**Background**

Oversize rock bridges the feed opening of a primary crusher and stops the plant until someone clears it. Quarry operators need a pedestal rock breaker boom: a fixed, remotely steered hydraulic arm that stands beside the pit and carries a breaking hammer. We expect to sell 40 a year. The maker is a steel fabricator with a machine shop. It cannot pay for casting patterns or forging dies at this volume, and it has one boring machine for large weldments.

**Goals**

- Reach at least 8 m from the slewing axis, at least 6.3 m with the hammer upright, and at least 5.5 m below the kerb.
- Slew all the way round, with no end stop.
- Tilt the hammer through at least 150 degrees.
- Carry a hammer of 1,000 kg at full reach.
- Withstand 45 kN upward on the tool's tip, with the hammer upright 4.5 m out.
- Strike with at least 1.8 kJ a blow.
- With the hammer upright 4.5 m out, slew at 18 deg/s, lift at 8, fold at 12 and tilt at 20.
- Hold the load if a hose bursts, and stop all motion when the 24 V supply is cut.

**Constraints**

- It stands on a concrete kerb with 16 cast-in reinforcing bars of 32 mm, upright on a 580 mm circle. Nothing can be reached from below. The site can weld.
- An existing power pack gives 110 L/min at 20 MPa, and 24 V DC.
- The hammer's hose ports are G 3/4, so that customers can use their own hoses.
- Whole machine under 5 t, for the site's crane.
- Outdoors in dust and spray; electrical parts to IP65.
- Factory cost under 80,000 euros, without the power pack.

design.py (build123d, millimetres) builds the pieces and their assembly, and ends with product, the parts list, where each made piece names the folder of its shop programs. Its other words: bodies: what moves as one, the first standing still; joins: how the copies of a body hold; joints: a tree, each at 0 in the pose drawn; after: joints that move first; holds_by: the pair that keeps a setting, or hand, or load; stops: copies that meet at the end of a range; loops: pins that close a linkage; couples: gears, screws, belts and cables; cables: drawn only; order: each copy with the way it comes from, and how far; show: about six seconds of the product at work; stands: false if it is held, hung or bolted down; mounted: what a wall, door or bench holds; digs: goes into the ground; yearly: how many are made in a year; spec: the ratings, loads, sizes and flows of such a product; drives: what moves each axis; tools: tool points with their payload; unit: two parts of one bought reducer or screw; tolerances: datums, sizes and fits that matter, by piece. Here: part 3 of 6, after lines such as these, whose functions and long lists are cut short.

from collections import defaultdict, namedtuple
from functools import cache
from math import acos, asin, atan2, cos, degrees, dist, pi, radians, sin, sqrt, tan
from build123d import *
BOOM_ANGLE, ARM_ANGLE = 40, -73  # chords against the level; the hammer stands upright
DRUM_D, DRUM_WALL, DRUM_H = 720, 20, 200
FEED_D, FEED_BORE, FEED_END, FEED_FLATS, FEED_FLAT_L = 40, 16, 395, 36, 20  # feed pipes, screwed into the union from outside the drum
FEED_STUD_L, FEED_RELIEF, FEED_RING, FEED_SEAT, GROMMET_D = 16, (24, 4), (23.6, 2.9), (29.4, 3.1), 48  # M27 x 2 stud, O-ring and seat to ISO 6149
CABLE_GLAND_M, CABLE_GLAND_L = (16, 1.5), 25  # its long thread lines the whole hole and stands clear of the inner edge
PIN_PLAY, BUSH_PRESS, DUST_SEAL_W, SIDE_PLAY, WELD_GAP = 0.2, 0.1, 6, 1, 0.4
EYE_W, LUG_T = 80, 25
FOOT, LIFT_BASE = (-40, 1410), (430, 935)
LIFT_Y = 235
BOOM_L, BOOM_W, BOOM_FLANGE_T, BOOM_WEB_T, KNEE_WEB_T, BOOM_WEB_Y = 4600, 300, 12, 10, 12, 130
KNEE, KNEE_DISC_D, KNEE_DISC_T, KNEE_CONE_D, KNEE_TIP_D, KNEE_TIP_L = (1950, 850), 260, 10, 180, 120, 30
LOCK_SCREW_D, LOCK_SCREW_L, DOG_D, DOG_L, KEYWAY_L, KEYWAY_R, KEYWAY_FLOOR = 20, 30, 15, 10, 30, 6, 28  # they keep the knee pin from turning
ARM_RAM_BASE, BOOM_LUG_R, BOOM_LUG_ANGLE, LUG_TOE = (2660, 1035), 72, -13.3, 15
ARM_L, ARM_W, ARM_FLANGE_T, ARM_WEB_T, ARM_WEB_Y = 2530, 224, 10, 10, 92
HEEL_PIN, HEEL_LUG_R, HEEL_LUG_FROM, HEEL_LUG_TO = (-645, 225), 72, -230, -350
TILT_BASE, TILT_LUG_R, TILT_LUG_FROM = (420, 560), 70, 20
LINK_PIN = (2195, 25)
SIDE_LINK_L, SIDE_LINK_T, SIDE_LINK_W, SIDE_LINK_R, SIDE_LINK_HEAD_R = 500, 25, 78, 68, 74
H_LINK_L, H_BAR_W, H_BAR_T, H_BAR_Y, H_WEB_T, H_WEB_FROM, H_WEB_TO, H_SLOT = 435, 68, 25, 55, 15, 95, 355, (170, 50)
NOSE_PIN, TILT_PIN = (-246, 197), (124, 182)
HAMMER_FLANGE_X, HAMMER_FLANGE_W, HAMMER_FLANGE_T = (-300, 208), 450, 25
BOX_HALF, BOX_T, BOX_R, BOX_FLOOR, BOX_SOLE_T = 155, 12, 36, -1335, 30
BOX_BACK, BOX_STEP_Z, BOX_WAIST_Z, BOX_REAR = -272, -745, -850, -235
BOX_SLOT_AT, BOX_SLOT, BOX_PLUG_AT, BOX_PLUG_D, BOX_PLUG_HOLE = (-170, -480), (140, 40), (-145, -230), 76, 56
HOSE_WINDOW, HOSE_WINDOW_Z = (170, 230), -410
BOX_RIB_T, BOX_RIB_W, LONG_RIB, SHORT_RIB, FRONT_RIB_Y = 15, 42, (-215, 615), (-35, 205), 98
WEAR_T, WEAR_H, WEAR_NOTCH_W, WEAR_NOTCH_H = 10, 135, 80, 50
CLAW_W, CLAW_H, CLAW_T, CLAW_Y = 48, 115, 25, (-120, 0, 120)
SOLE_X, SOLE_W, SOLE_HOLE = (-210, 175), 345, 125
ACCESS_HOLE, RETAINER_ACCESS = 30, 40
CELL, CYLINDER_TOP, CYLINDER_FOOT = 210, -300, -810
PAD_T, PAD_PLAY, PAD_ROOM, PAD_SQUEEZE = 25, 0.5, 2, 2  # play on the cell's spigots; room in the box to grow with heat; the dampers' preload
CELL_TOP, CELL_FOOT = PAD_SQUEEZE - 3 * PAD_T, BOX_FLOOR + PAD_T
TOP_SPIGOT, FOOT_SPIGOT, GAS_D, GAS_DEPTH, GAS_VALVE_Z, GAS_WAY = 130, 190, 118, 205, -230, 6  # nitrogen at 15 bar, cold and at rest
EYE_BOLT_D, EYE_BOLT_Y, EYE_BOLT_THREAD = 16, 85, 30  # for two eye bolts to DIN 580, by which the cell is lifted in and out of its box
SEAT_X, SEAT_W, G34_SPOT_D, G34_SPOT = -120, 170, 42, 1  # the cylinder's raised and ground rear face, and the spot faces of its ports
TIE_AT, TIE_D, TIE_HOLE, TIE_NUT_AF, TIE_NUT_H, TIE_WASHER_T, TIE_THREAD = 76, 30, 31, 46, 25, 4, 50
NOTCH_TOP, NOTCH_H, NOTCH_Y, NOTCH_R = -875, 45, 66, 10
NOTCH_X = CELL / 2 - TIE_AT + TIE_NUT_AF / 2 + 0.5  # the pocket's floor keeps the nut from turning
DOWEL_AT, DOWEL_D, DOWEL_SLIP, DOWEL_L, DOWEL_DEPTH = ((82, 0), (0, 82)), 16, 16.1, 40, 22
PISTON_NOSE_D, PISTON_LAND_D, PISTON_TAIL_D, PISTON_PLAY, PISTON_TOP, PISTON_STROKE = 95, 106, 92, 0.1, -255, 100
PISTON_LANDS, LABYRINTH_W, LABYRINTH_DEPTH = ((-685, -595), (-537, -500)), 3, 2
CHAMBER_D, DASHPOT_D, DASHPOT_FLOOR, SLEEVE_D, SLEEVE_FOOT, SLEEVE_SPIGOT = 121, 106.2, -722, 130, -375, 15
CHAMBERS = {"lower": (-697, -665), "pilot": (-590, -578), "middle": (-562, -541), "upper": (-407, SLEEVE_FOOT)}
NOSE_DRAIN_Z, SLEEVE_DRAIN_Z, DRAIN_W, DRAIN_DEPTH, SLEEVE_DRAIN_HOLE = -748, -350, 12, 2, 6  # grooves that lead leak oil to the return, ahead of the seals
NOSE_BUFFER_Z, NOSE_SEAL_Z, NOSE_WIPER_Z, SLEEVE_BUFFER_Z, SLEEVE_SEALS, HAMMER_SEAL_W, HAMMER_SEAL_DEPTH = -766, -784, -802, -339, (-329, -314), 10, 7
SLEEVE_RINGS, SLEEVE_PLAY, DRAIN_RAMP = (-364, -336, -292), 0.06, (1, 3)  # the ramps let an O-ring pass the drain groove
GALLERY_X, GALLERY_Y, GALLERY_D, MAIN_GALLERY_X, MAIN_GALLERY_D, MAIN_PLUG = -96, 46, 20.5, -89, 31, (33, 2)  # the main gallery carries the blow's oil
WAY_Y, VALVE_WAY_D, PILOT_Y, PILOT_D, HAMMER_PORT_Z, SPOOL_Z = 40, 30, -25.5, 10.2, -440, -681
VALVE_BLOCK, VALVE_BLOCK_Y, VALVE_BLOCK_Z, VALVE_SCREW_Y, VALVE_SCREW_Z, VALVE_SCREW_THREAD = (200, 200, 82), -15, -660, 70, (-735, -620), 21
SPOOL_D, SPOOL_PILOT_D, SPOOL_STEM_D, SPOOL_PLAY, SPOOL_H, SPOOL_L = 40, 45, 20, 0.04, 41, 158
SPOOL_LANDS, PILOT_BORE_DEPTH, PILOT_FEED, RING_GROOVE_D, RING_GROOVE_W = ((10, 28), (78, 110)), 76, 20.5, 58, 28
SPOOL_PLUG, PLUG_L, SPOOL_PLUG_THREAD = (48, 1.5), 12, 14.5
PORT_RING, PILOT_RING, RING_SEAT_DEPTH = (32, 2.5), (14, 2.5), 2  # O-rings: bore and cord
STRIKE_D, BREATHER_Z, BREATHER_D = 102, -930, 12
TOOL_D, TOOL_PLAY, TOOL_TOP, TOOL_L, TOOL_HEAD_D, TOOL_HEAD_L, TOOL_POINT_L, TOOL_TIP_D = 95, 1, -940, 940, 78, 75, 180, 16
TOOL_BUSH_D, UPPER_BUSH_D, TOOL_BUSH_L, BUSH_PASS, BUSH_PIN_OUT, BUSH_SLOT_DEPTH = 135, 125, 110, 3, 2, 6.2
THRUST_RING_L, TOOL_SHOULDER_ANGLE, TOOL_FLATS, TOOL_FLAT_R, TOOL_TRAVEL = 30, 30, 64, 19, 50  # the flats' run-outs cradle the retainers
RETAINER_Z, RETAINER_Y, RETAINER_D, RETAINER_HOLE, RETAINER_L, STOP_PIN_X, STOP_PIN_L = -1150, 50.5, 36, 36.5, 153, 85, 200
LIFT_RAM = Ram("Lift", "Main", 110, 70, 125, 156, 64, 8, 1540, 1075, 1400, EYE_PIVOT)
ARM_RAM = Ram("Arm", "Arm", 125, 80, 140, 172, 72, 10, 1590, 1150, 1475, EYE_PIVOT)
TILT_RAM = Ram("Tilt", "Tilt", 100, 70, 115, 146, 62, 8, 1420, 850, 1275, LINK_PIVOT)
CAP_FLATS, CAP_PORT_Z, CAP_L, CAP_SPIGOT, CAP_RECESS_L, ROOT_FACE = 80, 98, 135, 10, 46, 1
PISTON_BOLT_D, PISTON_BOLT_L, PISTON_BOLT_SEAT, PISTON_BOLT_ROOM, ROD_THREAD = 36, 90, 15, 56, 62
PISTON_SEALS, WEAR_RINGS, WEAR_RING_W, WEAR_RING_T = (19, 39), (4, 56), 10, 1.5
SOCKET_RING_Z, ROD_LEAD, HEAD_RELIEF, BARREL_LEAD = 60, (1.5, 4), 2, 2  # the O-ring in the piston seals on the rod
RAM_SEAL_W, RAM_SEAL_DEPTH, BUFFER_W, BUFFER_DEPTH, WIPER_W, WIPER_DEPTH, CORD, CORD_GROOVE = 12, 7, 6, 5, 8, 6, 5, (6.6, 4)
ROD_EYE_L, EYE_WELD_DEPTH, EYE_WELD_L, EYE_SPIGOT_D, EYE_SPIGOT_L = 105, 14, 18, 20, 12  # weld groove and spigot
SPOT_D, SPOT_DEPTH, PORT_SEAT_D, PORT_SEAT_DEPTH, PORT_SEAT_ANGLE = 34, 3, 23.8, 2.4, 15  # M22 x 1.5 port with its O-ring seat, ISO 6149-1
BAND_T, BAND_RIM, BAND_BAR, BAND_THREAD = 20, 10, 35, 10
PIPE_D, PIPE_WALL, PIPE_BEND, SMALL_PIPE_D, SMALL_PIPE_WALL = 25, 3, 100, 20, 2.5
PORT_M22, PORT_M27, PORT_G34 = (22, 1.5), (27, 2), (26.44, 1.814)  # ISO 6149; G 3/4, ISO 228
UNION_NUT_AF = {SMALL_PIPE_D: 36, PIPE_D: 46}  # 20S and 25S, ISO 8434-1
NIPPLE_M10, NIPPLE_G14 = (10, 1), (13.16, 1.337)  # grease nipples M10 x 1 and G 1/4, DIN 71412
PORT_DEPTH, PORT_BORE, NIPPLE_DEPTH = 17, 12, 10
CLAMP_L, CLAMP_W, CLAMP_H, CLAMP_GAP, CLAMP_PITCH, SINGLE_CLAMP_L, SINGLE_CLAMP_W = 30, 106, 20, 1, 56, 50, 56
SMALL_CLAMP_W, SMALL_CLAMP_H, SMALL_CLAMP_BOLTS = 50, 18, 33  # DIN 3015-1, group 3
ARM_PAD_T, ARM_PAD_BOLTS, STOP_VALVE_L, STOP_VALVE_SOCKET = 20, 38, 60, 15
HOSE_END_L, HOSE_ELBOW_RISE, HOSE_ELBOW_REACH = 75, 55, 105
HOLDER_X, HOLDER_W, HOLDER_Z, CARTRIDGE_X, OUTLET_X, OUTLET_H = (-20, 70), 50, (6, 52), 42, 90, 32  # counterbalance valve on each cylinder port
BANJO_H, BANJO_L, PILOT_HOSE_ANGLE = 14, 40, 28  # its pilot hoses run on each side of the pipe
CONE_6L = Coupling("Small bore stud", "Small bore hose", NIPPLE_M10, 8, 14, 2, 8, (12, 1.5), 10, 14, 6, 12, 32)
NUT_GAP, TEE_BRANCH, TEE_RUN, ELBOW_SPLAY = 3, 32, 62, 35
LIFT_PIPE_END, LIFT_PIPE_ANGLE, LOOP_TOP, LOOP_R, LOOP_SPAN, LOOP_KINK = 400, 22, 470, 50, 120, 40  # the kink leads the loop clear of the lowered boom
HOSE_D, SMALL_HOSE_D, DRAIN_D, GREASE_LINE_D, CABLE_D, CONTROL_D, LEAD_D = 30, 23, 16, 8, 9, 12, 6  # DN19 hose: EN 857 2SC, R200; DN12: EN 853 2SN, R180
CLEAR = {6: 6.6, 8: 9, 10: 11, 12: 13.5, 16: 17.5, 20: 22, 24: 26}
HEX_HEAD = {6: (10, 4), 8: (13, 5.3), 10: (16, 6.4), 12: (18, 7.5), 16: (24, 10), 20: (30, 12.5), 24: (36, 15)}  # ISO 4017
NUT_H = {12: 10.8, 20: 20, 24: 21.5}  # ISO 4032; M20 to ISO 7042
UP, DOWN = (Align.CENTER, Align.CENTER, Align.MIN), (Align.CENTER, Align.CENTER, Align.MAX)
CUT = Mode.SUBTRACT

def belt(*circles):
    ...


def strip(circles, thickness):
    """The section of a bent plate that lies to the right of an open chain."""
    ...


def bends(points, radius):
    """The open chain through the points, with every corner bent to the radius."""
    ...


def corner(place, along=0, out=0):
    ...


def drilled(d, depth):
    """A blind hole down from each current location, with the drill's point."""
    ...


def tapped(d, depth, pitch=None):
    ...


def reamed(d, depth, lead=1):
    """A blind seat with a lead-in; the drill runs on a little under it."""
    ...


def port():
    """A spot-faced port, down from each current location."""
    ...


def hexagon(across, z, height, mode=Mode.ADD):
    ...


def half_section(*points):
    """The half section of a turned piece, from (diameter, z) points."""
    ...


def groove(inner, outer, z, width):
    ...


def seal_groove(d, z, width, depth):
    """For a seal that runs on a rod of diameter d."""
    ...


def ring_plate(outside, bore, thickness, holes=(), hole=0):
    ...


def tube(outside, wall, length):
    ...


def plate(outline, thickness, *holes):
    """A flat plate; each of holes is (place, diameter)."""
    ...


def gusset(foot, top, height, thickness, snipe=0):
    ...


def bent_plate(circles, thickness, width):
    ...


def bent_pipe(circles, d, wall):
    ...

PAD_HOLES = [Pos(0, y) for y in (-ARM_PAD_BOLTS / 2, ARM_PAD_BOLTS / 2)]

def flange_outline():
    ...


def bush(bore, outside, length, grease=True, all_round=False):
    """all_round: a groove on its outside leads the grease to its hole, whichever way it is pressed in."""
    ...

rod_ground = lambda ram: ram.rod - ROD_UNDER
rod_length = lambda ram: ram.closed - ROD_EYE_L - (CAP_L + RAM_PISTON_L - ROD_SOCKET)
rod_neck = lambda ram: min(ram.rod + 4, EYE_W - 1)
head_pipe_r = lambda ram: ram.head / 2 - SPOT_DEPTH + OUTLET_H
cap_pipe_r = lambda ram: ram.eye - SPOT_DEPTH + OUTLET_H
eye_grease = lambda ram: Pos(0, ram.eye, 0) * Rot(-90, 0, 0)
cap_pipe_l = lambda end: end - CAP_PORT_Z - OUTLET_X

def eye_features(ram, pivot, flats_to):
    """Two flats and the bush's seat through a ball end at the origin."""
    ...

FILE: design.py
def make_wear_ring(ram):
    with BuildPart() as part:
        add(ring_plate(ram.bore - 0.1, ram.bore - 2 * WEAR_RING_T, WEAR_RING_W - 0.3))
        Box(ram.bore, 3, WEAR_RING_W, align=(Align.MIN, Align.CENTER, Align.MIN), mode=CUT)
    return part.part


def make_rod(ram):
    d = rod_ground(ram)
    with BuildPart() as part:
        revolve(half_section((0, 0), (d - 2 * ROD_LEAD[0], 0), (d, ROD_LEAD[1]), (d, rod_length(ram)), (0, rod_length(ram))), Axis.Z)
        with Locations(Rot(180, 0, 0)):
            tapped(PISTON_BOLT_D, ROD_THREAD)
        with Locations((0, 0, rod_length(ram))):
            drilled(EYE_SPIGOT_D, EYE_SPIGOT_L + 2)
    return part.part


def rod_eye_blank(ram):
    """A spigot centres it on the rod, and the weld fills the groove round its coned neck."""
    neck, spigot, end = rod_neck(ram), EYE_SPIGOT_D - 0.2, ROD_EYE_L + EYE_SPIGOT_L
    with BuildPart() as part:
        Sphere(ram.eye)
        revolve(half_section((0, 0), (neck, 0), (neck, ROD_EYE_L - EYE_WELD_L), (ram.rod - 2 * EYE_WELD_DEPTH, ROD_EYE_L), (spigot, ROD_EYE_L), (spigot, end - 1),
                             (spigot - 2, end), (0, end)), Axis.Z)
    return part.part


def make_rod_eye(ram):
    with BuildPart() as part:
        add(rod_eye_blank(ram))
        eye_features(ram, ram.pivot, CAP_FLATS)
        with Locations(eye_grease(ram)):
            Hole(NIPPLE_M10[0] / 2, ram.eye / 2)
    return part.part


# A band on a barrel carries a clamp for each pipe that lies reach from the axis along its x, in those lanes of y. Without its ring it is a saddle.
Band = namedtuple("Band", "ram reach lanes ring", defaults=[(0,), True])
LIFT_PIPES_OUT, LIFT_PIPE_IN = head_pipe_r(LIFT_RAM) * cos(radians(LIFT_PIPE_ANGLE)), head_pipe_r(LIFT_RAM) * sin(radians(LIFT_PIPE_ANGLE))
LOOP_SWING = asin(LIFT_PIPES_OUT / LOOP_SPAN)  # it brings the loop's end abreast of the head's pipe
BANDS = {**{ram.size + " pipe band": Band(ram, head_pipe_r(ram)) for ram in (LIFT_RAM, ARM_RAM, TILT_RAM)},
         "Lift twin band": Band(LIFT_RAM, LIFT_PIPES_OUT, (LIFT_PIPE_IN, cap_pipe_r(LIFT_RAM) + LOOP_SPAN * cos(LOOP_SWING))),
         "Tilt cap pipe band": Band(TILT_RAM, cap_pipe_r(TILT_RAM)),
         "Tilt pipe saddle": Band(TILT_RAM, head_pipe_r(TILT_RAM), ring=False)}
SMALL_CLAMP_HOLES = [Pos(0, y) for y in (-SMALL_CLAMP_BOLTS / 2, SMALL_CLAMP_BOLTS / 2)]
clamp_seats = lambda band: [Pos(band.reach - SMALL_CLAMP_H - CLAMP_GAP / 2, y) * Rot(0, 90, 0) for y in band.lanes]
band_holes = lambda band: [seat * at for seat in clamp_seats(band) for at in SMALL_CLAMP_HOLES]


def band_blank(band):
    first, last = clamp_seats(band)[0].position, clamp_seats(band)[-1].position
    with BuildPart() as part:
        with BuildSketch():
            with Locations((first + last) / 2):
                Rectangle(BAND_BAR, last.Y - first.Y + SMALL_CLAMP_W, align=(Align.MAX, Align.CENTER))
            if band.ring:
                Circle(band.ram.tube / 2 + BAND_RIM)
            Circle((band.ram.tube + WELD_GAP * band.ring) / 2, mode=CUT)
        extrude(amount=BAND_T / 2, both=True)
    return part.part


def make_band(name):
    with BuildPart() as part:
        add(band_blank(BANDS[name]))
        with Locations(*band_holes(BANDS[name])):
            tapped(6, BAND_THREAD)
    return part.part


def make_ram_pipe(length):
    return tube(SMALL_PIPE_D, SMALL_PIPE_WALL, length)


LIFT_LOOP = ((0, 0, 0), (LOOP_KINK, -LOOP_R, LOOP_R), (cap_pipe_l(LOOP_TOP), LOOP_R - LOOP_SPAN, LOOP_R), (cap_pipe_l(LIFT_PIPE_END), -LOOP_SPAN, 0))


def make_lift_loop_pipe():
    return bent_pipe(LIFT_LOOP, SMALL_PIPE_D, SMALL_PIPE_WALL)


# ============================================================================================ hammer box
BOX_INSIDE = BOX_HALF - BOX_T
BOX_SECTION = bends([(BOX_BACK, BOX_HALF), (BOX_HALF, BOX_HALF), (BOX_HALF, 0)], BOX_R + BOX_T)
BOX_REAR_SECTION = bends([(-BOX_HALF, BOX_FLOOR), (-BOX_HALF, BOX_WAIST_Z + 10), (BOX_REAR, BOX_STEP_Z - 20), (BOX_REAR, -HAMMER_FLANGE_T)], BOX_R + 1.5 * BOX_T)


def make_box_left():
    """Half of the box; the seam runs down the front."""
    with BuildPart() as part:
        with BuildSketch(Plane.XY.offset(BOX_FLOOR)):
            add(strip(BOX_SECTION, BOX_T))
        extrude(amount=-BOX_FLOOR - HAMMER_FLANGE_T)
        with BuildSketch(Plane.XZ):
            add(belt((BOX_BACK, BOX_FLOOR, 0), (BOX_BACK, BOX_STEP_Z + 30, 0), (BOX_BACK + 60, BOX_STEP_Z + 20, -60), (-BOX_HALF - 30, BOX_WAIST_Z - 20, 25),
                     (-BOX_HALF - 5, BOX_FLOOR, 0)))
            with Locations(BOX_SLOT_AT):
                SlotOverall(*BOX_SLOT, rotation=90)
            with Locations(BOX_PLUG_AT):
                Circle(BOX_PLUG_HOLE / 2)
            with Locations(*[(x, RETAINER_Z) for x in (-STOP_PIN_X, STOP_PIN_X)]):
                Circle(ACCESS_HOLE / 2)
        extrude(amount=-2 * BOX_HALF, mode=CUT)
        with Locations(Pos(BOX_HALF, RETAINER_Y, RETAINER_Z) * Rot(0, 90, 0)):
            Hole(RETAINER_ACCESS / 2, 2 * BOX_T)
    return part.part


def make_box_right():
    with BuildPart() as part:
        add(make_box_left())
        mirror(about=Plane.XZ, mode=Mode.REPLACE)
    return part.part

def make_box_rear():
    with BuildPart() as part:
        add(bent_plate(BOX_REAR_SECTION, BOX_T, 2 * BOX_INSIDE))
        with BuildSketch(Plane.ZY):
            with Locations((0, HOSE_WINDOW_Z)):
                RectangleRounded(*HOSE_WINDOW, 30)
            with Locations(*[(y, RETAINER_Z) for y in (-RETAINER_Y, RETAINER_Y)]):
                Circle(RETAINER_ACCESS / 2)
            with Locations((0, UPPER_BUSH_Z)):
                Circle(ACCESS_HOLE / 2)
        extrude(amount=2 * BOX_HALF, both=True, mode=CUT)
    return part.part


def box_room(rear, play=0):
    """The inside of the box in plan, from a rear wall at x = rear."""
    side, front = BOX_INSIDE - play, BOX_INSIDE - BOX_R
    return belt((rear + play + 8, side - 8, 8), (front, front, BOX_R - play), (front, -front, BOX_R - play), (rear + play + 8, 8 - side, 8))


def make_box_flange():
    with BuildPart() as part:
        with BuildSketch():
            add(flange_outline())
            add(box_room(BOX_REAR + BOX_T), mode=CUT)
        extrude(amount=HAMMER_FLANGE_T)
    return part.part


def make_box_sole():
    with BuildPart() as part:
        with BuildSketch():
            with Locations((sum(SOLE_X) / 2, 0)):
                RectangleRounded(SOLE_X[1] - SOLE_X[0], SOLE_W, 35)
            Circle(SOLE_HOLE / 2, mode=CUT)
        extrude(amount=BOX_SOLE_T)
    return part.part


def box_rib(length):
    return plate(belt((0, 0, 0), (0, length, 0), (10, length, 0), (BOX_RIB_W, 30, 0), (BOX_RIB_W, 0, 0)), BOX_RIB_T)


def make_long_rib():
    return box_rib(LONG_RIB[1])


def make_short_rib():
    return box_rib(SHORT_RIB[1])


def make_side_wear_plate():
    rear, front, notch = -BOX_HALF + 8, BOX_HALF - BOX_R - BOX_T, WEAR_NOTCH_W / 2
    return plate(belt((rear, 0, 0), (rear, WEAR_H, 0), (-notch, WEAR_H, 0), (0, WEAR_H - WEAR_NOTCH_H + 10, -8), (notch, WEAR_H, 0), (front, WEAR_H, 0),
                      (front, 0, 0)), WEAR_T)


def make_front_wear_plate():
    half = BOX_HALF - BOX_R - BOX_T
    return plate(belt((-half, 0, 0), (-half, WEAR_H, 0), (half, WEAR_H, 0), (half, 0, 0)), WEAR_T)


def make_rock_claw():
    return gusset(CLAW_W, 12, CLAW_H, CLAW_T)


def make_box_plug():
    with BuildPart() as part:
        revolve(half_section((0, -BOX_T), (BOX_PLUG_HOLE - 3, -BOX_T), (BOX_PLUG_HOLE + 0.4, 3 - BOX_T), (BOX_PLUG_HOLE + 0.4, 0), (BOX_PLUG_D, 0), (BOX_PLUG_D, 4),
                             (BOX_PLUG_D - 8, 8), (0, 8)), Axis.Z)
    return part.part


# ============================================================================================ hammer cell
TIES = GridLocations(2 * TIE_AT, 2 * TIE_AT, 2, 2).local_locations
TIE_TOP, TIE_FOOT = CELL_TOP + TIE_WASHER_T + TIE_NUT_H + 6, NOTCH_TOP - TIE_NUT_H - 6
THRUST_Z = TOOL_TOP - TOOL_HEAD_L
LOWER_BUSH_Z, UPPER_BUSH_Z = CELL_FOOT + TOOL_BUSH_L / 2, THRUST_Z - TOOL_BUSH_L / 2
shoulder_z = lambda d: (TOOL_D - d) / 2 / tan(radians(TOOL_SHOULDER_ANGLE))  # above the foot of the tool's coned shoulder
rear_face = lambda y, z: Pos(-CELL / 2, y, z) * Rot(0, -90, 0)
middle = lambda chamber: sum(CHAMBERS[chamber]) / 2
seat_face = lambda y, z: Pos(SEAT_X, y, z) * Rot(0, -90, 0)
both_ends = lambda x, y: [Pos(x, y, CYLINDER_TOP), Pos(x, y, CYLINDER_FOOT) * Rot(180, 0, 0)]
HAMMER_PORTS = [seat_face(y, HAMMER_PORT_Z) * Pos(0, 0, -G34_SPOT) for y in (-GALLERY_Y, GALLERY_Y)]
VALVE_SCREWS = [seat_face(y, z) for y in (-VALVE_SCREW_Y, VALVE_SCREW_Y) for z in VALVE_SCREW_Z]
GALLERY_MOUTHS = [*both_ends(GALLERY_X, -GALLERY_Y), *both_ends(GALLERY_X, GALLERY_Y), seat_face(WAY_Y, middle("middle"))]
MAIN_MOUTHS = [*both_ends(MAIN_GALLERY_X, 0), seat_face(0, middle("upper"))]
GAS_PORT, GAS_WAY_L = rear_face(0, GAS_VALVE_Z) * Pos(0, 0, -SPOT_DEPTH), (CELL - GAS_D) / 2
EYE_BOLT_HOLES = [Pos(0, y, CELL_TOP) for y in (-EYE_BOLT_Y, EYE_BOLT_Y)]
FLAT_LOW, FLAT_HIGH = RETAINER_Z - RETAINER_D / 2 - 2, RETAINER_Z + RETAINER_D / 2 + TOOL_TRAVEL
# At rest the tool hangs on its retainers and the piston lies in its dashpot, which brakes a blank blow; the rock pushes both up to where the blow lands.
TOOL_DROP = FLAT_HIGH - TOOL_FLAT_R - RETAINER_Z + sqrt((TOOL_FLAT_R - RETAINER_D / 2) ** 2 - (TOOL_FLATS / 2 + TOOL_FLAT_R - RETAINER_Y) ** 2)
PISTON_DROP = PISTON_LANDS[0][0] - DASHPOT_FLOOR


def block(low, high):
    with Locations((0, 0, low)):
        Box(CELL, CELL, high - low, align=UP)


def back_head_blank():
    shoulder = CYLINDER_TOP + SLEEVE_SPIGOT + 0.2  # holds the seal sleeve down against the oil
    with BuildPart() as part:
        block(CYLINDER_TOP, CELL_TOP)
        revolve(half_section((0, CELL_TOP), (TOP_SPIGOT, CELL_TOP), (TOP_SPIGOT, CELL_TOP + PAD_T - 2), (TOP_SPIGOT - 4, CELL_TOP + PAD_T),
                             (0, CELL_TOP + PAD_T)), Axis.Z)
        revolve(half_section((0, CYLINDER_TOP), (SLEEVE_D + 3, CYLINDER_TOP), (SLEEVE_D, CYLINDER_TOP + 3), (SLEEVE_D, shoulder), (GAS_D, shoulder),
                             (GAS_D, CYLINDER_TOP + GAS_DEPTH), (0, CYLINDER_TOP + GAS_DEPTH)), Axis.Z, mode=CUT)
    return part.part


def make_back_head():
    with BuildPart() as part:
        add(back_head_blank())
        with Locations(*TIES):
            Hole(TIE_HOLE / 2, -CYLINDER_FOOT)
        with Locations(GAS_PORT):
            port()
            drilled(GAS_WAY, GAS_WAY_L)
        with Locations(*EYE_BOLT_HOLES):
            tapped(EYE_BOLT_D, EYE_BOLT_THREAD)
    return part.part


def hammer_cylinder_blank():
    low = DASHPOT_FLOOR
    with BuildPart() as part:
        block(CYLINDER_FOOT, CYLINDER_TOP)
        with Locations((0, 0, CYLINDER_FOOT)):
            Box(-SEAT_X, SEAT_W, CYLINDER_TOP - CYLINDER_FOOT, align=(Align.MAX, Align.CENTER, Align.MIN))
        revolve(half_section((0, CYLINDER_FOOT), (PISTON_NOSE_D + 2, CYLINDER_FOOT), (PISTON_NOSE_D, CYLINDER_FOOT + 1), (PISTON_NOSE_D, low), (PISTON_LAND_D, low),
                             (PISTON_LAND_D, SLEEVE_FOOT), (SLEEVE_D, SLEEVE_FOOT), (SLEEVE_D, CYLINDER_TOP - 3), (SLEEVE_D + 3, CYLINDER_TOP), (0, CYLINDER_TOP)),
                Axis.Z, mode=CUT)
        for start, end in CHAMBERS.values():
            groove(PISTON_NOSE_D, CHAMBER_D, start, end - start)
        for z, width, depth in ((NOSE_DRAIN_Z - DRAIN_W / 2, DRAIN_W, HAMMER_SEAL_DEPTH), (NOSE_BUFFER_Z, BUFFER_W, BUFFER_DEPTH),
                                (NOSE_SEAL_Z, HAMMER_SEAL_W, HAMMER_SEAL_DEPTH), (NOSE_WIPER_Z, WIPER_W, WIPER_DEPTH)):
            seal_groove(PISTON_NOSE_D, z, width, depth)
        seal_groove(SLEEVE_D, SLEEVE_DRAIN_Z - DRAIN_W / 2, DRAIN_W, DRAIN_DEPTH)
    return part.part


TO_GALLERY, HALF_WAY = GALLERY_X - SEAT_X, (CYLINDER_TOP - CYLINDER_FOOT) / 2 + 2
OIL_WAYS = [  # mouth, diameter, depth
    *[(at, GALLERY_D, HALF_WAY) for at in GALLERY_MOUTHS[:-1]],  # pressure and return galleries
    *[(at, MAIN_GALLERY_D, HALF_WAY) for at in MAIN_MOUTHS[:-1]],  # switched gallery
    (MAIN_MOUTHS[-1], MAIN_GALLERY_D, -SEAT_X - PISTON_LAND_D / 2),  # switched gallery to upper chamber
    (GALLERY_MOUTHS[-1], GALLERY_D, -SEAT_X - 30),  # middle chamber to return
    (seat_face(-WAY_Y, SPOOL_Z), VALVE_WAY_D, -SEAT_X - 25),  # pressure to valve and lower chamber
    (seat_face(0, SPOOL_Z), VALVE_WAY_D, MAIN_GALLERY_X - SEAT_X + 5),  # valve to switched gallery
    (seat_face(WAY_Y, SPOOL_Z), VALVE_WAY_D, TO_GALLERY),  # valve to return
    (seat_face(PILOT_Y, middle("pilot")), PILOT_D, -SEAT_X - 50)]  # pilot chamber to the spool's end
DRAIN_EDGES = [(SLEEVE_D + 2 * DRAIN_RAMP[0] * (not out), SLEEVE_DRAIN_Z + way * (DRAIN_W / 2 + DRAIN_RAMP[1] * out)) for way, out in ((1, 1), (1, 0), (-1, 0), (-1, 1))]
CYLINDER_DOWELS = [Pos(*at, CYLINDER_FOOT) * Rot(180, 0, 0) for at in DOWEL_AT]
DRAIN_WAYS = [(seat_face(WAY_Y, NOSE_DRAIN_Z), -SEAT_X - 30), (seat_face(WAY_Y, SLEEVE_DRAIN_Z), -SEAT_X - 45)]  # plugged mouth, depth: across the return gallery


def make_hammer_cylinder():
    with BuildPart() as part:
        add(hammer_cylinder_blank())
        groove(PISTON_NOSE_D, DASHPOT_D, DASHPOT_FLOOR, CHAMBERS["lower"][0] - DASHPOT_FLOOR)
        revolve(half_section((0, DRAIN_EDGES[-1][1]), *DRAIN_EDGES[::-1], (0, DRAIN_EDGES[0][1])), Axis.Z, mode=CUT)
        with Locations(*TIES):
            Hole(TIE_HOLE / 2, -CELL_FOOT)
        with Locations(*CYLINDER_DOWELS):
            reamed(DOWEL_SLIP, DOWEL_DEPTH)
        for mouth, d, depth in OIL_WAYS:
            with Locations(mouth):
                drilled(d, depth)
        for mouth, depth in DRAIN_WAYS:
            with Locations(mouth):
                drilled(PILOT_D, depth)
                Cylinder(12 / 2, TO_GALLERY, align=DOWN, mode=CUT)
        with Locations(*GALLERY_MOUTHS):
            tapped(PORT_M22[0], TO_GALLERY, PORT_M22[1])
        with Locations(*MAIN_MOUTHS):
            tapped(MAIN_PLUG[0], PORT_DEPTH, MAIN_PLUG[1])
        with Locations(*HAMMER_PORTS):
            Cylinder(G34_SPOT_D / 2, G34_SPOT, align=UP, mode=CUT)
            tapped(PORT_G34[0], PORT_DEPTH, PORT_G34[1])
        with Locations(*VALVE_SCREWS):
            tapped(12, VALVE_SCREW_THREAD)
    return part.part


def front_head_blank():
    """The upper bush passes freely through the lower one's seat, and each is pressed up to a shoulder."""
    thrust_top, shoulder = THRUST_Z + THRUST_RING_L, CELL_FOOT + PAD_T
    lower_top, upper_foot, passage = CELL_FOOT + TOOL_BUSH_L, THRUST_Z - TOOL_BUSH_L, UPPER_BUSH_D + BUSH_PASS
    with BuildPart() as part:
        block(shoulder, CYLINDER_FOOT)
        revolve(half_section((0, shoulder), (FOOT_SPIGOT, shoulder), (FOOT_SPIGOT, CELL_FOOT + 2), (FOOT_SPIGOT - 4, CELL_FOOT), (0, CELL_FOOT)), Axis.Z)
        revolve(half_section((0, CELL_FOOT), (TOOL_BUSH_D + 3, CELL_FOOT), (TOOL_BUSH_D, CELL_FOOT + 3), (TOOL_BUSH_D, lower_top), (passage, lower_top),
                             (passage, upper_foot - 3), (UPPER_BUSH_D, upper_foot), (UPPER_BUSH_D, thrust_top), (STRIKE_D, thrust_top),
                             (STRIKE_D, CYLINDER_FOOT - 2), (STRIKE_D + 4, CYLINDER_FOOT), (0, CYLINDER_FOOT)), Axis.Z, mode=CUT)
    return part.part


RETAINER_HOLES = [rear_face(y, RETAINER_Z) for y in (-RETAINER_Y, RETAINER_Y)]
BREATHER, TOOL_GREASE = rear_face(0, BREATHER_Z), rear_face(0, UPPER_BUSH_Z)
STOP_PIN_HOLES = [Pos(x, -CELL / 2, RETAINER_Z) * Rot(90, 0, 0) for x in (-STOP_PIN_X, STOP_PIN_X)]
BUSH_PIN_HOLES = [Pos(d / 2 + BUSH_PIN_OUT, -CELL / 2, z) * Rot(90, 0, 0) for d, z in ((TOOL_BUSH_D, LOWER_BUSH_Z), (UPPER_BUSH_D, UPPER_BUSH_Z))]


def make_front_head():
    with BuildPart() as part:
        add(front_head_blank())
        for side in (Plane.YZ.offset(CELL / 2 - NOTCH_X), Plane.YZ.offset(-CELL / 2)):  # pockets for the tie rods' nuts
            with BuildSketch(side):
                with Locations(*[(y, NOTCH_TOP - NOTCH_H / 2) for y in (-CELL / 2, CELL / 2)]):
                    RectangleRounded(2 * NOTCH_Y, NOTCH_H, NOTCH_R)
            extrude(amount=NOTCH_X, mode=CUT)
        with Locations((0, 0, CYLINDER_FOOT)):
            with Locations(*TIES):
                Hole(TIE_HOLE / 2, CYLINDER_FOOT - NOTCH_TOP + 1)
            with Locations(*DOWEL_AT):
                reamed(DOWEL_D, DOWEL_DEPTH)
        with Locations(*RETAINER_HOLES):
            Hole(RETAINER_HOLE / 2, CELL)
        with Locations(*STOP_PIN_HOLES, *BUSH_PIN_HOLES):
            Hole(DOWEL_D / 2, CELL)
        with Locations(BREATHER):
            Hole(BREATHER_D / 2, CELL / 2)
        with Locations(TOOL_GREASE):
            Hole(NIPPLE_M10[0] / 2, CELL / 2)
    return part.part


def make_hammer_piston():
    nose, land, tail = [d - PISTON_PLAY for d in (PISTON_NOSE_D, PISTON_LAND_D, PISTON_TAIL_D)]
    (a, b), (c, d) = PISTON_LANDS
    with BuildPart() as part:
        revolve(half_section((0, TOOL_TOP), (nose - 8, TOOL_TOP), (nose, TOOL_TOP + 6), (nose, a), (land, a), (land, d), (tail, d), (tail, PISTON_TOP - 5),
                             (tail - 4, PISTON_TOP), (0, PISTON_TOP)), Axis.Z)
        groove(nose, CHAMBER_D, b, c - b)
        for z in (a + 25, a + 45, a + 65, c + 24):
            groove(land - 2 * LABYRINTH_DEPTH, CHAMBER_D, z, LABYRINTH_W)
    return part.part


def make_seal_sleeve():
    outside, top = SLEEVE_D - SLEEVE_PLAY, CYLINDER_TOP + SLEEVE_SPIGOT
    with BuildPart() as part:
        revolve(half_section((PISTON_TAIL_D + 2, SLEEVE_FOOT), (outside - 2, SLEEVE_FOOT), (outside, SLEEVE_FOOT + 2), (outside, top - 1), (outside - 2, top),
                             (PISTON_TAIL_D + 2, top), (PISTON_TAIL_D, top - 1), (PISTON_TAIL_D, SLEEVE_FOOT + 1)), Axis.Z)
        seal_groove(PISTON_TAIL_D, SLEEVE_DRAIN_Z - SLEEVE_DRAIN_HOLE / 2 - 1, SLEEVE_DRAIN_HOLE + 2, DRAIN_DEPTH)
        seal_groove(PISTON_TAIL_D, SLEEVE_BUFFER_Z, BUFFER_W, BUFFER_DEPTH)
        for z in SLEEVE_SEALS:
            seal_groove(PISTON_TAIL_D, z, HAMMER_SEAL_W, HAMMER_SEAL_DEPTH)
        with Locations(Pos(0, 0, SLEEVE_DRAIN_Z) * Rot(0, 90, 0)):
            Hole(SLEEVE_DRAIN_HOLE / 2)
        for z in SLEEVE_RINGS:
            groove(SLEEVE_D - 2 * CORD_GROOVE[1], SLEEVE_D, z - CORD_GROOVE[0] / 2, CORD_GROOVE[0])
    return part.part


def tool_blank():
    tip = TOOL_TOP - TOOL_L
    with BuildPart() as part:
        revolve(half_section((0, tip), (TOOL_TIP_D, tip), (TOOL_D, tip + TOOL_POINT_L), (TOOL_D, THRUST_Z), (TOOL_HEAD_D, THRUST_Z + shoulder_z(TOOL_HEAD_D)),
                             (TOOL_HEAD_D, TOOL_TOP - 3), (TOOL_HEAD_D - 6, TOOL_TOP), (0, TOOL_TOP)), Axis.Z)
    return part.part


def make_tool():
    with BuildPart() as part:
        add(tool_blank())
        with BuildSketch(Plane.YZ):
            with Locations(*[(way * (TOOL_FLATS + TOOL_D) / 2, (FLAT_LOW + FLAT_HIGH) / 2) for way in (-1, 1)]):
                RectangleRounded(TOOL_D, FLAT_HIGH - FLAT_LOW, TOOL_FLAT_R)
        extrude(amount=TOOL_D, both=True, mode=CUT)
    return part.part


def make_tool_bush(outside, grease):
    """A pin lies in the slot across its back, and keeps it from turning and creeping."""
    with BuildPart() as part:
        add(bush(TOOL_D + TOOL_PLAY, outside, TOOL_BUSH_L, grease))
        with Locations((0, BUSH_SLOT_DEPTH - outside / 2)):
            Box(outside, outside, DOWEL_D, align=(Align.CENTER, Align.MAX, Align.CENTER), mode=CUT)
    return part.part


THRUST_BORE, THRUST_D = TOOL_HEAD_D + 2, UPPER_BUSH_D - 0.1


def make_thrust_ring():
    top = THRUST_RING_L
    with BuildPart() as part:
        revolve(half_section((TOOL_D, 0), (THRUST_D - 2, 0), (THRUST_D, 1), (THRUST_D, top - 1), (THRUST_D - 2, top), (THRUST_BORE + 2, top), (THRUST_BORE, top - 1),
                             (THRUST_BORE, shoulder_z(THRUST_BORE))), Axis.Z)
    return part.part


def make_tool_retainer():
    with BuildPart() as part:
        Cylinder(RETAINER_D / 2, RETAINER_L)
        chamfer(part.edges().filter_by(GeomType.CIRCLE), 2)
    return part.part


def make_tie_rod():
    with BuildPart() as part:
        Cylinder(TIE_D / 2, TIE_TOP - TIE_FOOT, align=UP)
        chamfer(part.edges().filter_by(GeomType.CIRCLE), 2.5)
    return part.part


on_seat = lambda y, z: Pos(z - VALVE_BLOCK_Z, y - VALVE_BLOCK_Y)
SPOOL_X, PILOT_X = SPOOL_Z - VALVE_BLOCK_Z, middle("pilot") - VALVE_BLOCK_Z
SPOOL_MOUTH, SPOOL_EXIT = [Pos(SPOOL_X, way * VALVE_BLOCK[1] / 2, SPOOL_H) * Rot(-90 * way, 0, 0) for way in (-1, 1)]
VALVE_WAYS = [  # mouth, diameter, O-ring
    *[(on_seat(y, SPOOL_Z) * Rot(180, 0, 0), VALVE_WAY_D, PORT_RING) for y in (-WAY_Y, 0, WAY_Y)],
    (on_seat(PILOT_Y, middle("pilot")) * Rot(180, 0, 0), PILOT_D, PILOT_RING)]
PILOT_WAYS = [  # plugged mouth, depth
    (Pos(PILOT_X, -VALVE_BLOCK[1] / 2, SPOOL_H) * Rot(90, 0, 0), VALVE_BLOCK[1] / 2 + PILOT_Y - VALVE_BLOCK_Y + 6),
    (Pos(VALVE_BLOCK[0] / 2, PILOT_FEED - VALVE_BLOCK[1] / 2, SPOOL_H) * Rot(0, 90, 0), VALVE_BLOCK[0] / 2 - SPOOL_X - 10)]
VALVE_BLOCK_HOLES = [on_seat(y, z) for y in (-VALVE_SCREW_Y, VALVE_SCREW_Y) for z in VALVE_SCREW_Z]
RING_GROOVE = Pos(SPOOL_X, -VALVE_BLOCK_Y, SPOOL_H) * Rot(90, 0, 0)  # all round the spool, at the switched port
ring_seat = lambda ring: ring[0] + 2 * ring[1]


def make_hammer_valve_block():
    """It lies on the cylinder's rear face; its x runs up the hammer."""
    with BuildPart() as part:
        Box(*VALVE_BLOCK, align=UP)
        with Locations(SPOOL_MOUTH):
            Hole(SPOOL_D / 2, VALVE_BLOCK[1])
            reamed(SPOOL_PILOT_D, PILOT_BORE_DEPTH)
        with Locations(RING_GROOVE):
            Cylinder(RING_GROOVE_D / 2, RING_GROOVE_W, mode=CUT)
        with Locations(SPOOL_MOUTH, SPOOL_EXIT):
            tapped(SPOOL_PLUG[0], SPOOL_PLUG_THREAD, SPOOL_PLUG[1])
        with Locations(*VALVE_BLOCK_HOLES):
            Hole(CLEAR[12] / 2)
        for mouth, d, ring in VALVE_WAYS:
            with Locations(mouth):
                drilled(d, SPOOL_H)
                Cylinder(ring_seat(ring) / 2, RING_SEAT_DEPTH, align=DOWN, mode=CUT)
        for mouth, depth in PILOT_WAYS:
            with Locations(mouth):
                drilled(PILOT_D, depth)
                Cylinder(12 / 2, SPOOL_PLUG_THREAD, align=DOWN, mode=CUT)
    return part.part


def make_hammer_spool():
    """Supply pressure between its unequal lands holds it where the upper chamber drains. After 95 of lift the piston opens the pilot to
    pressure, which shifts it and fires the blow; 17 before the blow lands the piston's waist drains the pilot, and it shifts back."""
    (a, b), (c, d) = SPOOL_LANDS
    pilot, land = SPOOL_PILOT_D - SPOOL_PLAY, SPOOL_D - SPOOL_PLAY
    with BuildPart() as part:
        revolve(half_section((0, 0), (SPOOL_STEM_D - 2, 0), (SPOOL_STEM_D, 1), (SPOOL_STEM_D, a), (pilot, a), (pilot, b), (SPOOL_STEM_D, b), (SPOOL_STEM_D, c),
                             (land, c), (land, d), (SPOOL_STEM_D, d), (SPOOL_STEM_D, SPOOL_L - 1), (SPOOL_STEM_D - 2, SPOOL_L), (0, SPOOL_L)), Axis.Z)
    return part.part


NUT_ROOM = [(at, TIE_NUT_AF + 14) for at in TIES]


def make_top_guide():
    return plate(box_room(BOX_REAR + BOX_T, PAD_ROOM), PAD_T, ((0, 0), TOP_SPIGOT + PAD_PLAY), *NUT_ROOM)


def make_top_damper():
    return plate(box_room(BOX_REAR + BOX_T, PAD_PLAY), PAD_T, *NUT_ROOM)


def make_foot_guide():
    return plate(box_room(-BOX_INSIDE, PAD_ROOM), PAD_T, ((0, 0), FOOT_SPIGOT + PAD_PLAY))


def make_foot_buffer():
    return plate(box_room(-BOX_INSIDE, PAD_PLAY), PAD_T, ((0, 0), SOLE_HOLE))


# ============================================================================================ standard parts
@cache
def make_hex_bolt(d, length):
    across, high = HEX_HEAD[d]
    with BuildPart() as part:
        hexagon(across, 0, high)
        Cylinder(d / 2, length, align=DOWN)
    return part.part


@cache
def make_cap_screw(d, length):
    with BuildPart() as part:
        Cylinder(0.75 * d, d, align=UP)
        Cylinder(d / 2, length, align=DOWN)
        hexagon(round(0.83 * d), 0.45 * d, d, CUT)
    return part.part


@cache
def make_nut(d, across, high):
    with BuildPart() as part:
        hexagon(across, 0, high)
        Hole(d / 2)
    return part.part


def make_lock_nut(d):
    return make_nut(d, HEX_HEAD[d][0], NUT_H[d] + 0.3 * d)


def make_round(d, length):
    with BuildPart() as part:
        Cylinder(d / 2, length, align=UP)
    return part.part


def make_set_plug(d, length):
    with BuildPart() as part:
        Cylinder(d / 2, length, align=DOWN)
        hexagon(d / 2, -length / 2, length, CUT)
    return part.part


def make_lock_screw():
    with BuildPart() as part:
        add(make_set_plug(LOCK_SCREW_D, LOCK_SCREW_L - DOG_L))
        with Locations((0, 0, -LOCK_SCREW_L)):
            Cylinder(DOG_D / 2, DOG_L, align=UP)
    return part.part


def make_hex_plug(d, across, high):
    with BuildPart() as part:
        hexagon(across, 0, high)
        Cylinder(d / 2, PLUG_L, align=DOWN)
    return part.part


def make_grease_nipple(thread, across):
    with BuildPart() as part:
        hexagon(across, 0, 4)
        revolve(half_section((0, -6), (thread, -6), (thread, 0), (5, 4), (5, 7), (6.5, 9), (4, 12), (0, 12)), Axis.Z)
    return part.part


def make_gas_valve():
    """Its charging nipple looks sideways, at the plug in the box."""
    with BuildPart() as part:
        add(make_hex_plug(PORT_M22[0], 27, 14))
        Cylinder(11, 53, align=UP)
        with Locations(Pos(0, 0, GAS_PORT.position.X - BOX_PLUG_AT[0]) * Rot(90, 0, 0)):
            Cylinder(7, 40, align=UP)
    return part.part


def make_spring_pin():
    with BuildPart() as part:
        add(tube(DOWEL_D + 0.1, 3, STOP_PIN_L))
        chamfer(part.edges().filter_by(GeomType.CIRCLE).sort_by(SortBy.RADIUS)[-2:], 1.5)
        Box(DOWEL_D, 1.5, STOP_PIN_L, align=(Align.MIN, Align.CENTER, Align.MIN), mode=CUT)
    return part.part


def make_cable_gland():
    d, end = CABLE_GLAND_M[0], -CABLE_GLAND_L
    with BuildPart() as part:
        hexagon(19, 0, 3.5)
        revolve(half_section((0, end), (d, end), (d, 7), (21, 7), (21, 20), (15, 25), (0, 25)), Axis.Z)
        with Locations(Pos(0, 0, end) * Rot(180, 0, 0)):
            CounterSinkHole(CABLE_D / 2, CABLE_D / 2 + 2, counter_sink_angle=60)  # flared where the cable leaves
    return part.part


def clamp_half(length, width, pipes, bolts, high=CLAMP_H, pipe=PIPE_D, bolt=8):
    with BuildPart() as part:
        Box(length, width, high, align=UP)
        with Locations(*[Pos(0, y, high + CLAMP_GAP / 2) * Rot(0, 90, 0) for y in pipes]):
            Hole(pipe / 2)
        with Locations(*bolts):
            Hole(CLEAR[bolt] / 2)
    return part.part


def make_twin_clamp_half():
    return clamp_half(CLAMP_L, CLAMP_W, (-CLAMP_PITCH / 2, CLAMP_PITCH / 2), [(0, 0)])


def make_single_clamp_half():
    return clamp_half(SINGLE_CLAMP_L, SINGLE_CLAMP_W, [0], PAD_HOLES)


def make_small_clamp_half():
    return clamp_half(CLAMP_L, SMALL_CLAMP_W, [0], SMALL_CLAMP_HOLES, SMALL_CLAMP_H, SMALL_PIPE_D, 6)


def union_nut(pipe):
    """The nut of a cutting-ring coupling round a pipe that ends at the origin."""
    hexagon(UNION_NUT_AF[pipe], -14, 26)
    Cylinder(pipe / 2, 14, align=DOWN, mode=CUT)


def make_hose_end(pipe):
    with BuildPart() as part:
        union_nut(pipe)
        revolve(half_section((0, 12), (pipe, 12), (pipe, 22), (pipe + 9, 24), (pipe + 9, HOSE_END_L), (0, HOSE_END_L)), Axis.Z)
        Hole(pipe / 2 - 4)
    return part.part


ELBOW_MOUTH = Pos(HOSE_ELBOW_REACH, 0, HOSE_ELBOW_RISE) * Rot(0, 90, 0)


def elbow_neck(d, ferrule, bore):
    """The bent tube and the ferrule of a 90 degree hose end."""
    with BuildPart() as part:
        with Locations(ELBOW_MOUTH):
            Cylinder(ferrule / 2, 50, align=DOWN)
            Hole(bore / 2, 50)
        add(bent_pipe(bends([(0, 6), (0, HOSE_ELBOW_RISE), (HOSE_ELBOW_REACH - 40, HOSE_ELBOW_RISE)], 40), d, 3).rotate(Axis.X, 90))
    return part.part


def make_hose_elbow(pipe):
    with BuildPart() as part:
        union_nut(pipe)
        Hole(pipe / 2 - 3)
        add(elbow_neck(pipe - 2, pipe + 9, pipe - 6))
    return part.part


PILOT_PORTS = [Pos(CARTRIDGE_X, way * HOLDER_W / 2, sum(HOLDER_Z) / 2) * Rot(-90 * way, 0, 0) for way in (1, -1)]  # pilot in, and signal out to the other valve


def make_counterbalance_valve():
    """A hollow screw holds it on a cylinder's port. Oil passes in freely, and leaves only while the other side is fed, or at the set pressure."""
    (back, front), (low, high) = HOLDER_X, HOLDER_Z
    with BuildPart() as nut:
        union_nut(SMALL_PIPE_D)
    with BuildPart() as part:
        revolve(half_section((0, -14), (PORT_M22[0], -14), (PORT_M22[0], 0), (29, 0), (29, low), (0, low)), Axis.Z)
        with Locations((back, 0, low)):
            Box(front - back, HOLDER_W, high - low, align=(Align.MIN, Align.CENTER, Align.MIN))
        hexagon(27, high, 10)
        with Locations((CARTRIDGE_X, 0, high)):
            Cylinder(13, 20, align=UP)  # cap of the cartridge's setting screw
        with Locations(Pos(OUTLET_X, 0, OUTLET_H) * Rot(0, -90, 0)):
            add(nut.part)
            Cylinder(13, OUTLET_X - front, align=UP)
            Cylinder(PORT_BORE / 2, OUTLET_X, align=UP, mode=CUT)
        with Locations((0, 0, OUTLET_H + 7)):
            Cylinder(6.5, OUTLET_H + 21, align=DOWN, mode=CUT)
        with Locations(*PILOT_PORTS):
            Hole(NIPPLE_M10[0] / 2, 11)
    return part.part


def make_banjo_hose_end():
    """Its hollow screw turns, and the hose does not."""
    with BuildPart() as part:
        Cylinder(NIPPLE_M10[0] / 2, CONE_6L.stud_l, align=DOWN)
        Cylinder(8.5, BANJO_H, align=UP)
        hexagon(14, BANJO_H, 5)
        with Locations(Pos(0, 0, BANJO_H / 2) * Rot(0, 90, 0)):
            Cylinder(CONE_6L.ferrule / 2, BANJO_L, align=UP)
            Cylinder(2, BANJO_L, align=UP, mode=CUT)
        with Locations((0, 0, BANJO_H - 4)):
            Hole(2.5, BANJO_H + CONE_6L.stud_l)
    return part.part


stud_top = lambda kind: Pos(0, 0, kind.body + kind.cone_l)
cone_bore = lambda kind: round(0.75 * kind.tube - 0.4)
TEE_OUTLETS = [Pos(0, 0, TEE_RUN), Pos(TEE_BRANCH, 0, TEE_BRANCH) * Rot(0, 90, 0)]


def make_hose_stud(kind):
    """A port adapter: it is screwed in without its hose."""
    port, cone, top = kind.port[0], kind.cone[0], kind.body + kind.cone_l
    with BuildPart() as part:
        revolve(half_section((0, -kind.stud_l), (port, -kind.stud_l), (port, 0), (port + 4, 0), (port + 4, kind.collar), (cone, kind.body), (cone, top), (0, top)), Axis.Z)
        hexagon(kind.across, kind.collar, kind.body - kind.collar)
        Hole(cone_bore(kind) / 2)
    return part.part


def swivel_nut(kind):
    """The free nut of a hose end, on a cone that ends at the origin."""
    grip = kind.cone_l - NUT_GAP
    hexagon(kind.nut, -grip, grip + 8)
    Cylinder(kind.cone[0] / 2, grip, align=DOWN, mode=CUT)


def make_swivel_end(kind):
    with BuildPart() as part:
        swivel_nut(kind)
        revolve(half_section((0, 8), (kind.tube + 2, 8), (kind.tube + 2, 12), (kind.ferrule, 14), (kind.ferrule, kind.reach), (0, kind.reach)), Axis.Z)
        Hole(cone_bore(kind) / 2)
    return part.part


def make_swivel_elbow(kind):
    with BuildPart() as part:
        swivel_nut(kind)
        Hole(cone_bore(kind) / 2)
        add(elbow_neck(cone_bore(kind) + 6.5, kind.ferrule, cone_bore(kind)))
    return part.part


def make_swivel_tee(kind):
    with BuildPart() as part:
        swivel_nut(kind)
        with Locations((0, 0, 8)):
            Cylinder(kind.tube / 2 + 2, TEE_BRANCH, align=UP)
        with Locations((0, 0, TEE_BRANCH)):
            Box(kind.across, kind.across, kind.across)
        with Locations(*TEE_OUTLETS):
            Cylinder(kind.cone[0] / 2, TEE_RUN - TEE_BRANCH, align=DOWN)
        with Locations(TEE_OUTLETS[1]):
            Hole(cone_bore(kind) / 2, TEE_BRANCH)
        Hole(cone_bore(kind) / 2)
    return part.part


def make_grommet():
    with BuildPart() as part:
        revolve(half_section((FEED_D - 1, -DRUM_WALL), (GROMMET_D - 2, -DRUM_WALL), (GROMMET_D + 0.4, 3 - DRUM_WALL), (GROMMET_D + 0.4, 0), (GROMMET_D + 10, 0),
                             (GROMMET_D + 10, 4), (FEED_D - 1, 4)), Axis.Z)
    return part.part

STOP_VALVE_MOUTH = STOP_VALVE_L / 2 + 110


def make_stop_valve():
    high = 2 * CLAMP_H + CLAMP_GAP
    with BuildPart() as part:
        Box(STOP_VALVE_L, SINGLE_CLAMP_W + 4, high, align=UP)
        hexagon(14, high, 16)
        with Locations(Pos(STOP_VALVE_L / 2, 0, high / 2) * Rot(0, 90, 0)):
            Cylinder(13, 60, align=UP)
            with Locations((0, 0, 30)):
                Cylinder(19, 20)
            with Locations((0, 0, 60)):
                Cylinder(17, 50, align=UP)
            Hole(8, STOP_VALVE_MOUTH)
        with Locations(Pos(-STOP_VALVE_L / 2, 0, high / 2) * Rot(0, 90, 0)):
            Hole(PIPE_D / 2, STOP_VALVE_SOCKET)
        with Locations(*PAD_HOLES):
            Hole(CLEAR[8] / 2)
    return part.part


# ============================================================================================ the links in their pose
def apex(a, ra, b, rb):
    """The point left of the line a to b that lies ra from a and rb from b."""
    span = dist(a, b)
    along = (ra ** 2 - rb ** 2 + span ** 2) / (2 * span)
    return corner(aimed(a, b), along, sqrt(ra ** 2 - along ** 2))[:2]


def aimed(a, b):
    return Pos(*a[:2]) * Rot(0, 0, degrees(atan2(b[1] - a[1], b[0] - a[0])))


# In a link's frame x runs along it, y up and z toward its right side.
TURRET = Rot(90, 0, 0)
IN_BOOM = Pos(*FOOT) * Rot(0, 0, BOOM_ANGLE)
IN_ARM = IN_BOOM * Pos(BOOM_L, 0) * Rot(0, 0, ARM_ANGLE - BOOM_ANGLE)
IN_HAMMER = IN_ARM * Pos(ARM_L, 0) * Rot(0, 0, -ARM_ANGLE) * Pos(-NOSE_PIN[0], -NOSE_PIN[1])
BOOM, ARM, BRACKET = TURRET * IN_BOOM, TURRET * IN_ARM, TURRET * IN_HAMMER
HAMMER = BRACKET * Rot(-90, 0, 0)
spot = lambda link, at: corner(link, *at)[:2]
P_KNEE, P_NOSE, P_ARM_RAM = spot(IN_BOOM, KNEE), spot(IN_BOOM, (BOOM_L, 0)), spot(IN_BOOM, ARM_RAM_BASE)
P_HEEL, P_TILT_RAM, P_LINK, P_WRIST = [spot(IN_ARM, at) for at in (HEEL_PIN, TILT_BASE, LINK_PIN, (ARM_L, 0))]
P_BRACKET = spot(IN_HAMMER, TILT_PIN)
P_JUNCTION = apex(P_LINK, SIDE_LINK_L, P_BRACKET, H_LINK_L)
SIDE_LINK, H_LINK = TURRET * aimed(P_LINK, P_JUNCTION), TURRET * aimed(P_JUNCTION, P_BRACKET)
KNEE_PIN = TURRET * aimed(P_KNEE, LIFT_BASE) * Rot(0, 0, 90)
FLIP, UPRIGHT, STAND = Rot(180, 0, 0), Rot(-90, 0, 0), Rot(90, 0, 0)
RAMS = {"right lift": (LIFT_RAM, LIFT_BASE, P_KNEE, LIFT_Y), "left lift": (LIFT_RAM, LIFT_BASE, P_KNEE, -LIFT_Y),
        "arm": (ARM_RAM, P_ARM_RAM, P_HEEL, 0), "tilt": (TILT_RAM, P_TILT_RAM, P_JUNCTION, 0)}


def sides(place, y, thickness):
    """A plate on the right and on the left, each y from the middle."""
    return [place * Pos(0, 0, y), place * Pos(0, 0, -y - thickness)]


def ends(place, y):
    """Two places y from the middle that look outward, right and left."""
    return [place * Pos(0, 0, y), place * FLIP * Pos(0, 0, y)]


def way_of(place, *local):
    return (place * Pos(*local)).position - place.position


# ============================================================================================ how it goes together
AT, PLACE, BODIES, JOINS, PILOT_HOSES = defaultdict(list), {}, defaultdict(list), [], []
X, Y, Z, BACK, UNDER = (1, 0, 0), (0, 1, 0), (0, 0, 1), (-1, 0, 0), (0, 0, -1)
OUTWARD = "outward"


class Stage:
    """A bench on which pieces are put together in order."""

    def __init__(self, name, body):
        self.name, self.body, self.steps = name, body, []

    def put(self, piece, places, way=None, travel=0, body=None, **joins):
        """Puts copies at the places. way: where they come from, in their own frame or as a Vector, or a list of moves.
        joins: kind=[copies, ...], paired off if there are as many."""
        places, names, batches = places if isinstance(places, list) else [places], [], defaultdict(list)
        for place in places:
            AT[piece].append(place)
            names.append(name := f"{piece}-{len(AT[piece])}")
            PLACE[name] = place
            BODIES[body or self.body].append(name)
            if isinstance(way, list):
                self.steps.append({"put": [name], "path": [tuple(move if isinstance(move, Vector) else way_of(place, *move)) for move in way]})
                continue
            heading = Vector(0, 1 if place.position.Y > 0 else -1, 0) if way is OUTWARD else way if isinstance(way, Vector) else way_of(place, *way) if way else ()
            batches[tuple(round(v, 5) + 0 for v in heading)].append(name)
        self.steps += [{"put": batch, "from": heading, "travel": travel} if heading else {"put": batch} for heading, batch in batches.items()]
        for kind, lists in joins.items():
            for others in lists:
                pairs = zip(names, others) if len(others) == len(names) else [(a, b) for a in names for b in others]
                JOINS.extend([a, b, kind] for a, b in pairs)
        return names

    def wind(self, piece, places):
        """Lays a strip round its groove at each place."""
        self.put(piece, places)
        self.steps[-1]["in_place"] = "wound"

    def unit(self, parts, way, travel):
        """The parts of a bought unit go in together: (piece, place, body) for each."""
        names = [self.put(piece, place, body=body)[0] for piece, place, body in parts]
        self.steps[-len(names):] = [{"put": names, "from": tuple(way), "travel": travel}]

    def fit(self, stage, way=None, travel=0):
        step = {"put": ["@" + stage.name]} | ({"from": tuple(Vector(way).normalized()), "travel": travel} if way is not None else {})
        self.steps += [{"group": stage.name, "steps": stage.steps}, step]


def line_boss(stage, boss, place, length, pivot, kind):
    """Presses a bush and a dust seal into each end of a boss."""
    stage.put(kind + " bush", ends(place, length / 2 - DUST_SEAL_W - pivot.bush / 2), Z, 100, press=[boss])
    stage.put(kind + " dust seal", ends(place, length / 2 - DUST_SEAL_W), Z, 20, press=[boss])


def line_eye(stage, eye, place, kind, body=None):
    stage.put(kind + " bush", place, Z, 100, body, press=[eye])
    stage.put(kind + " dust seal", ends(place, EYE_W / 2 - DUST_SEAL_W), Z, 20, body, press=[eye])
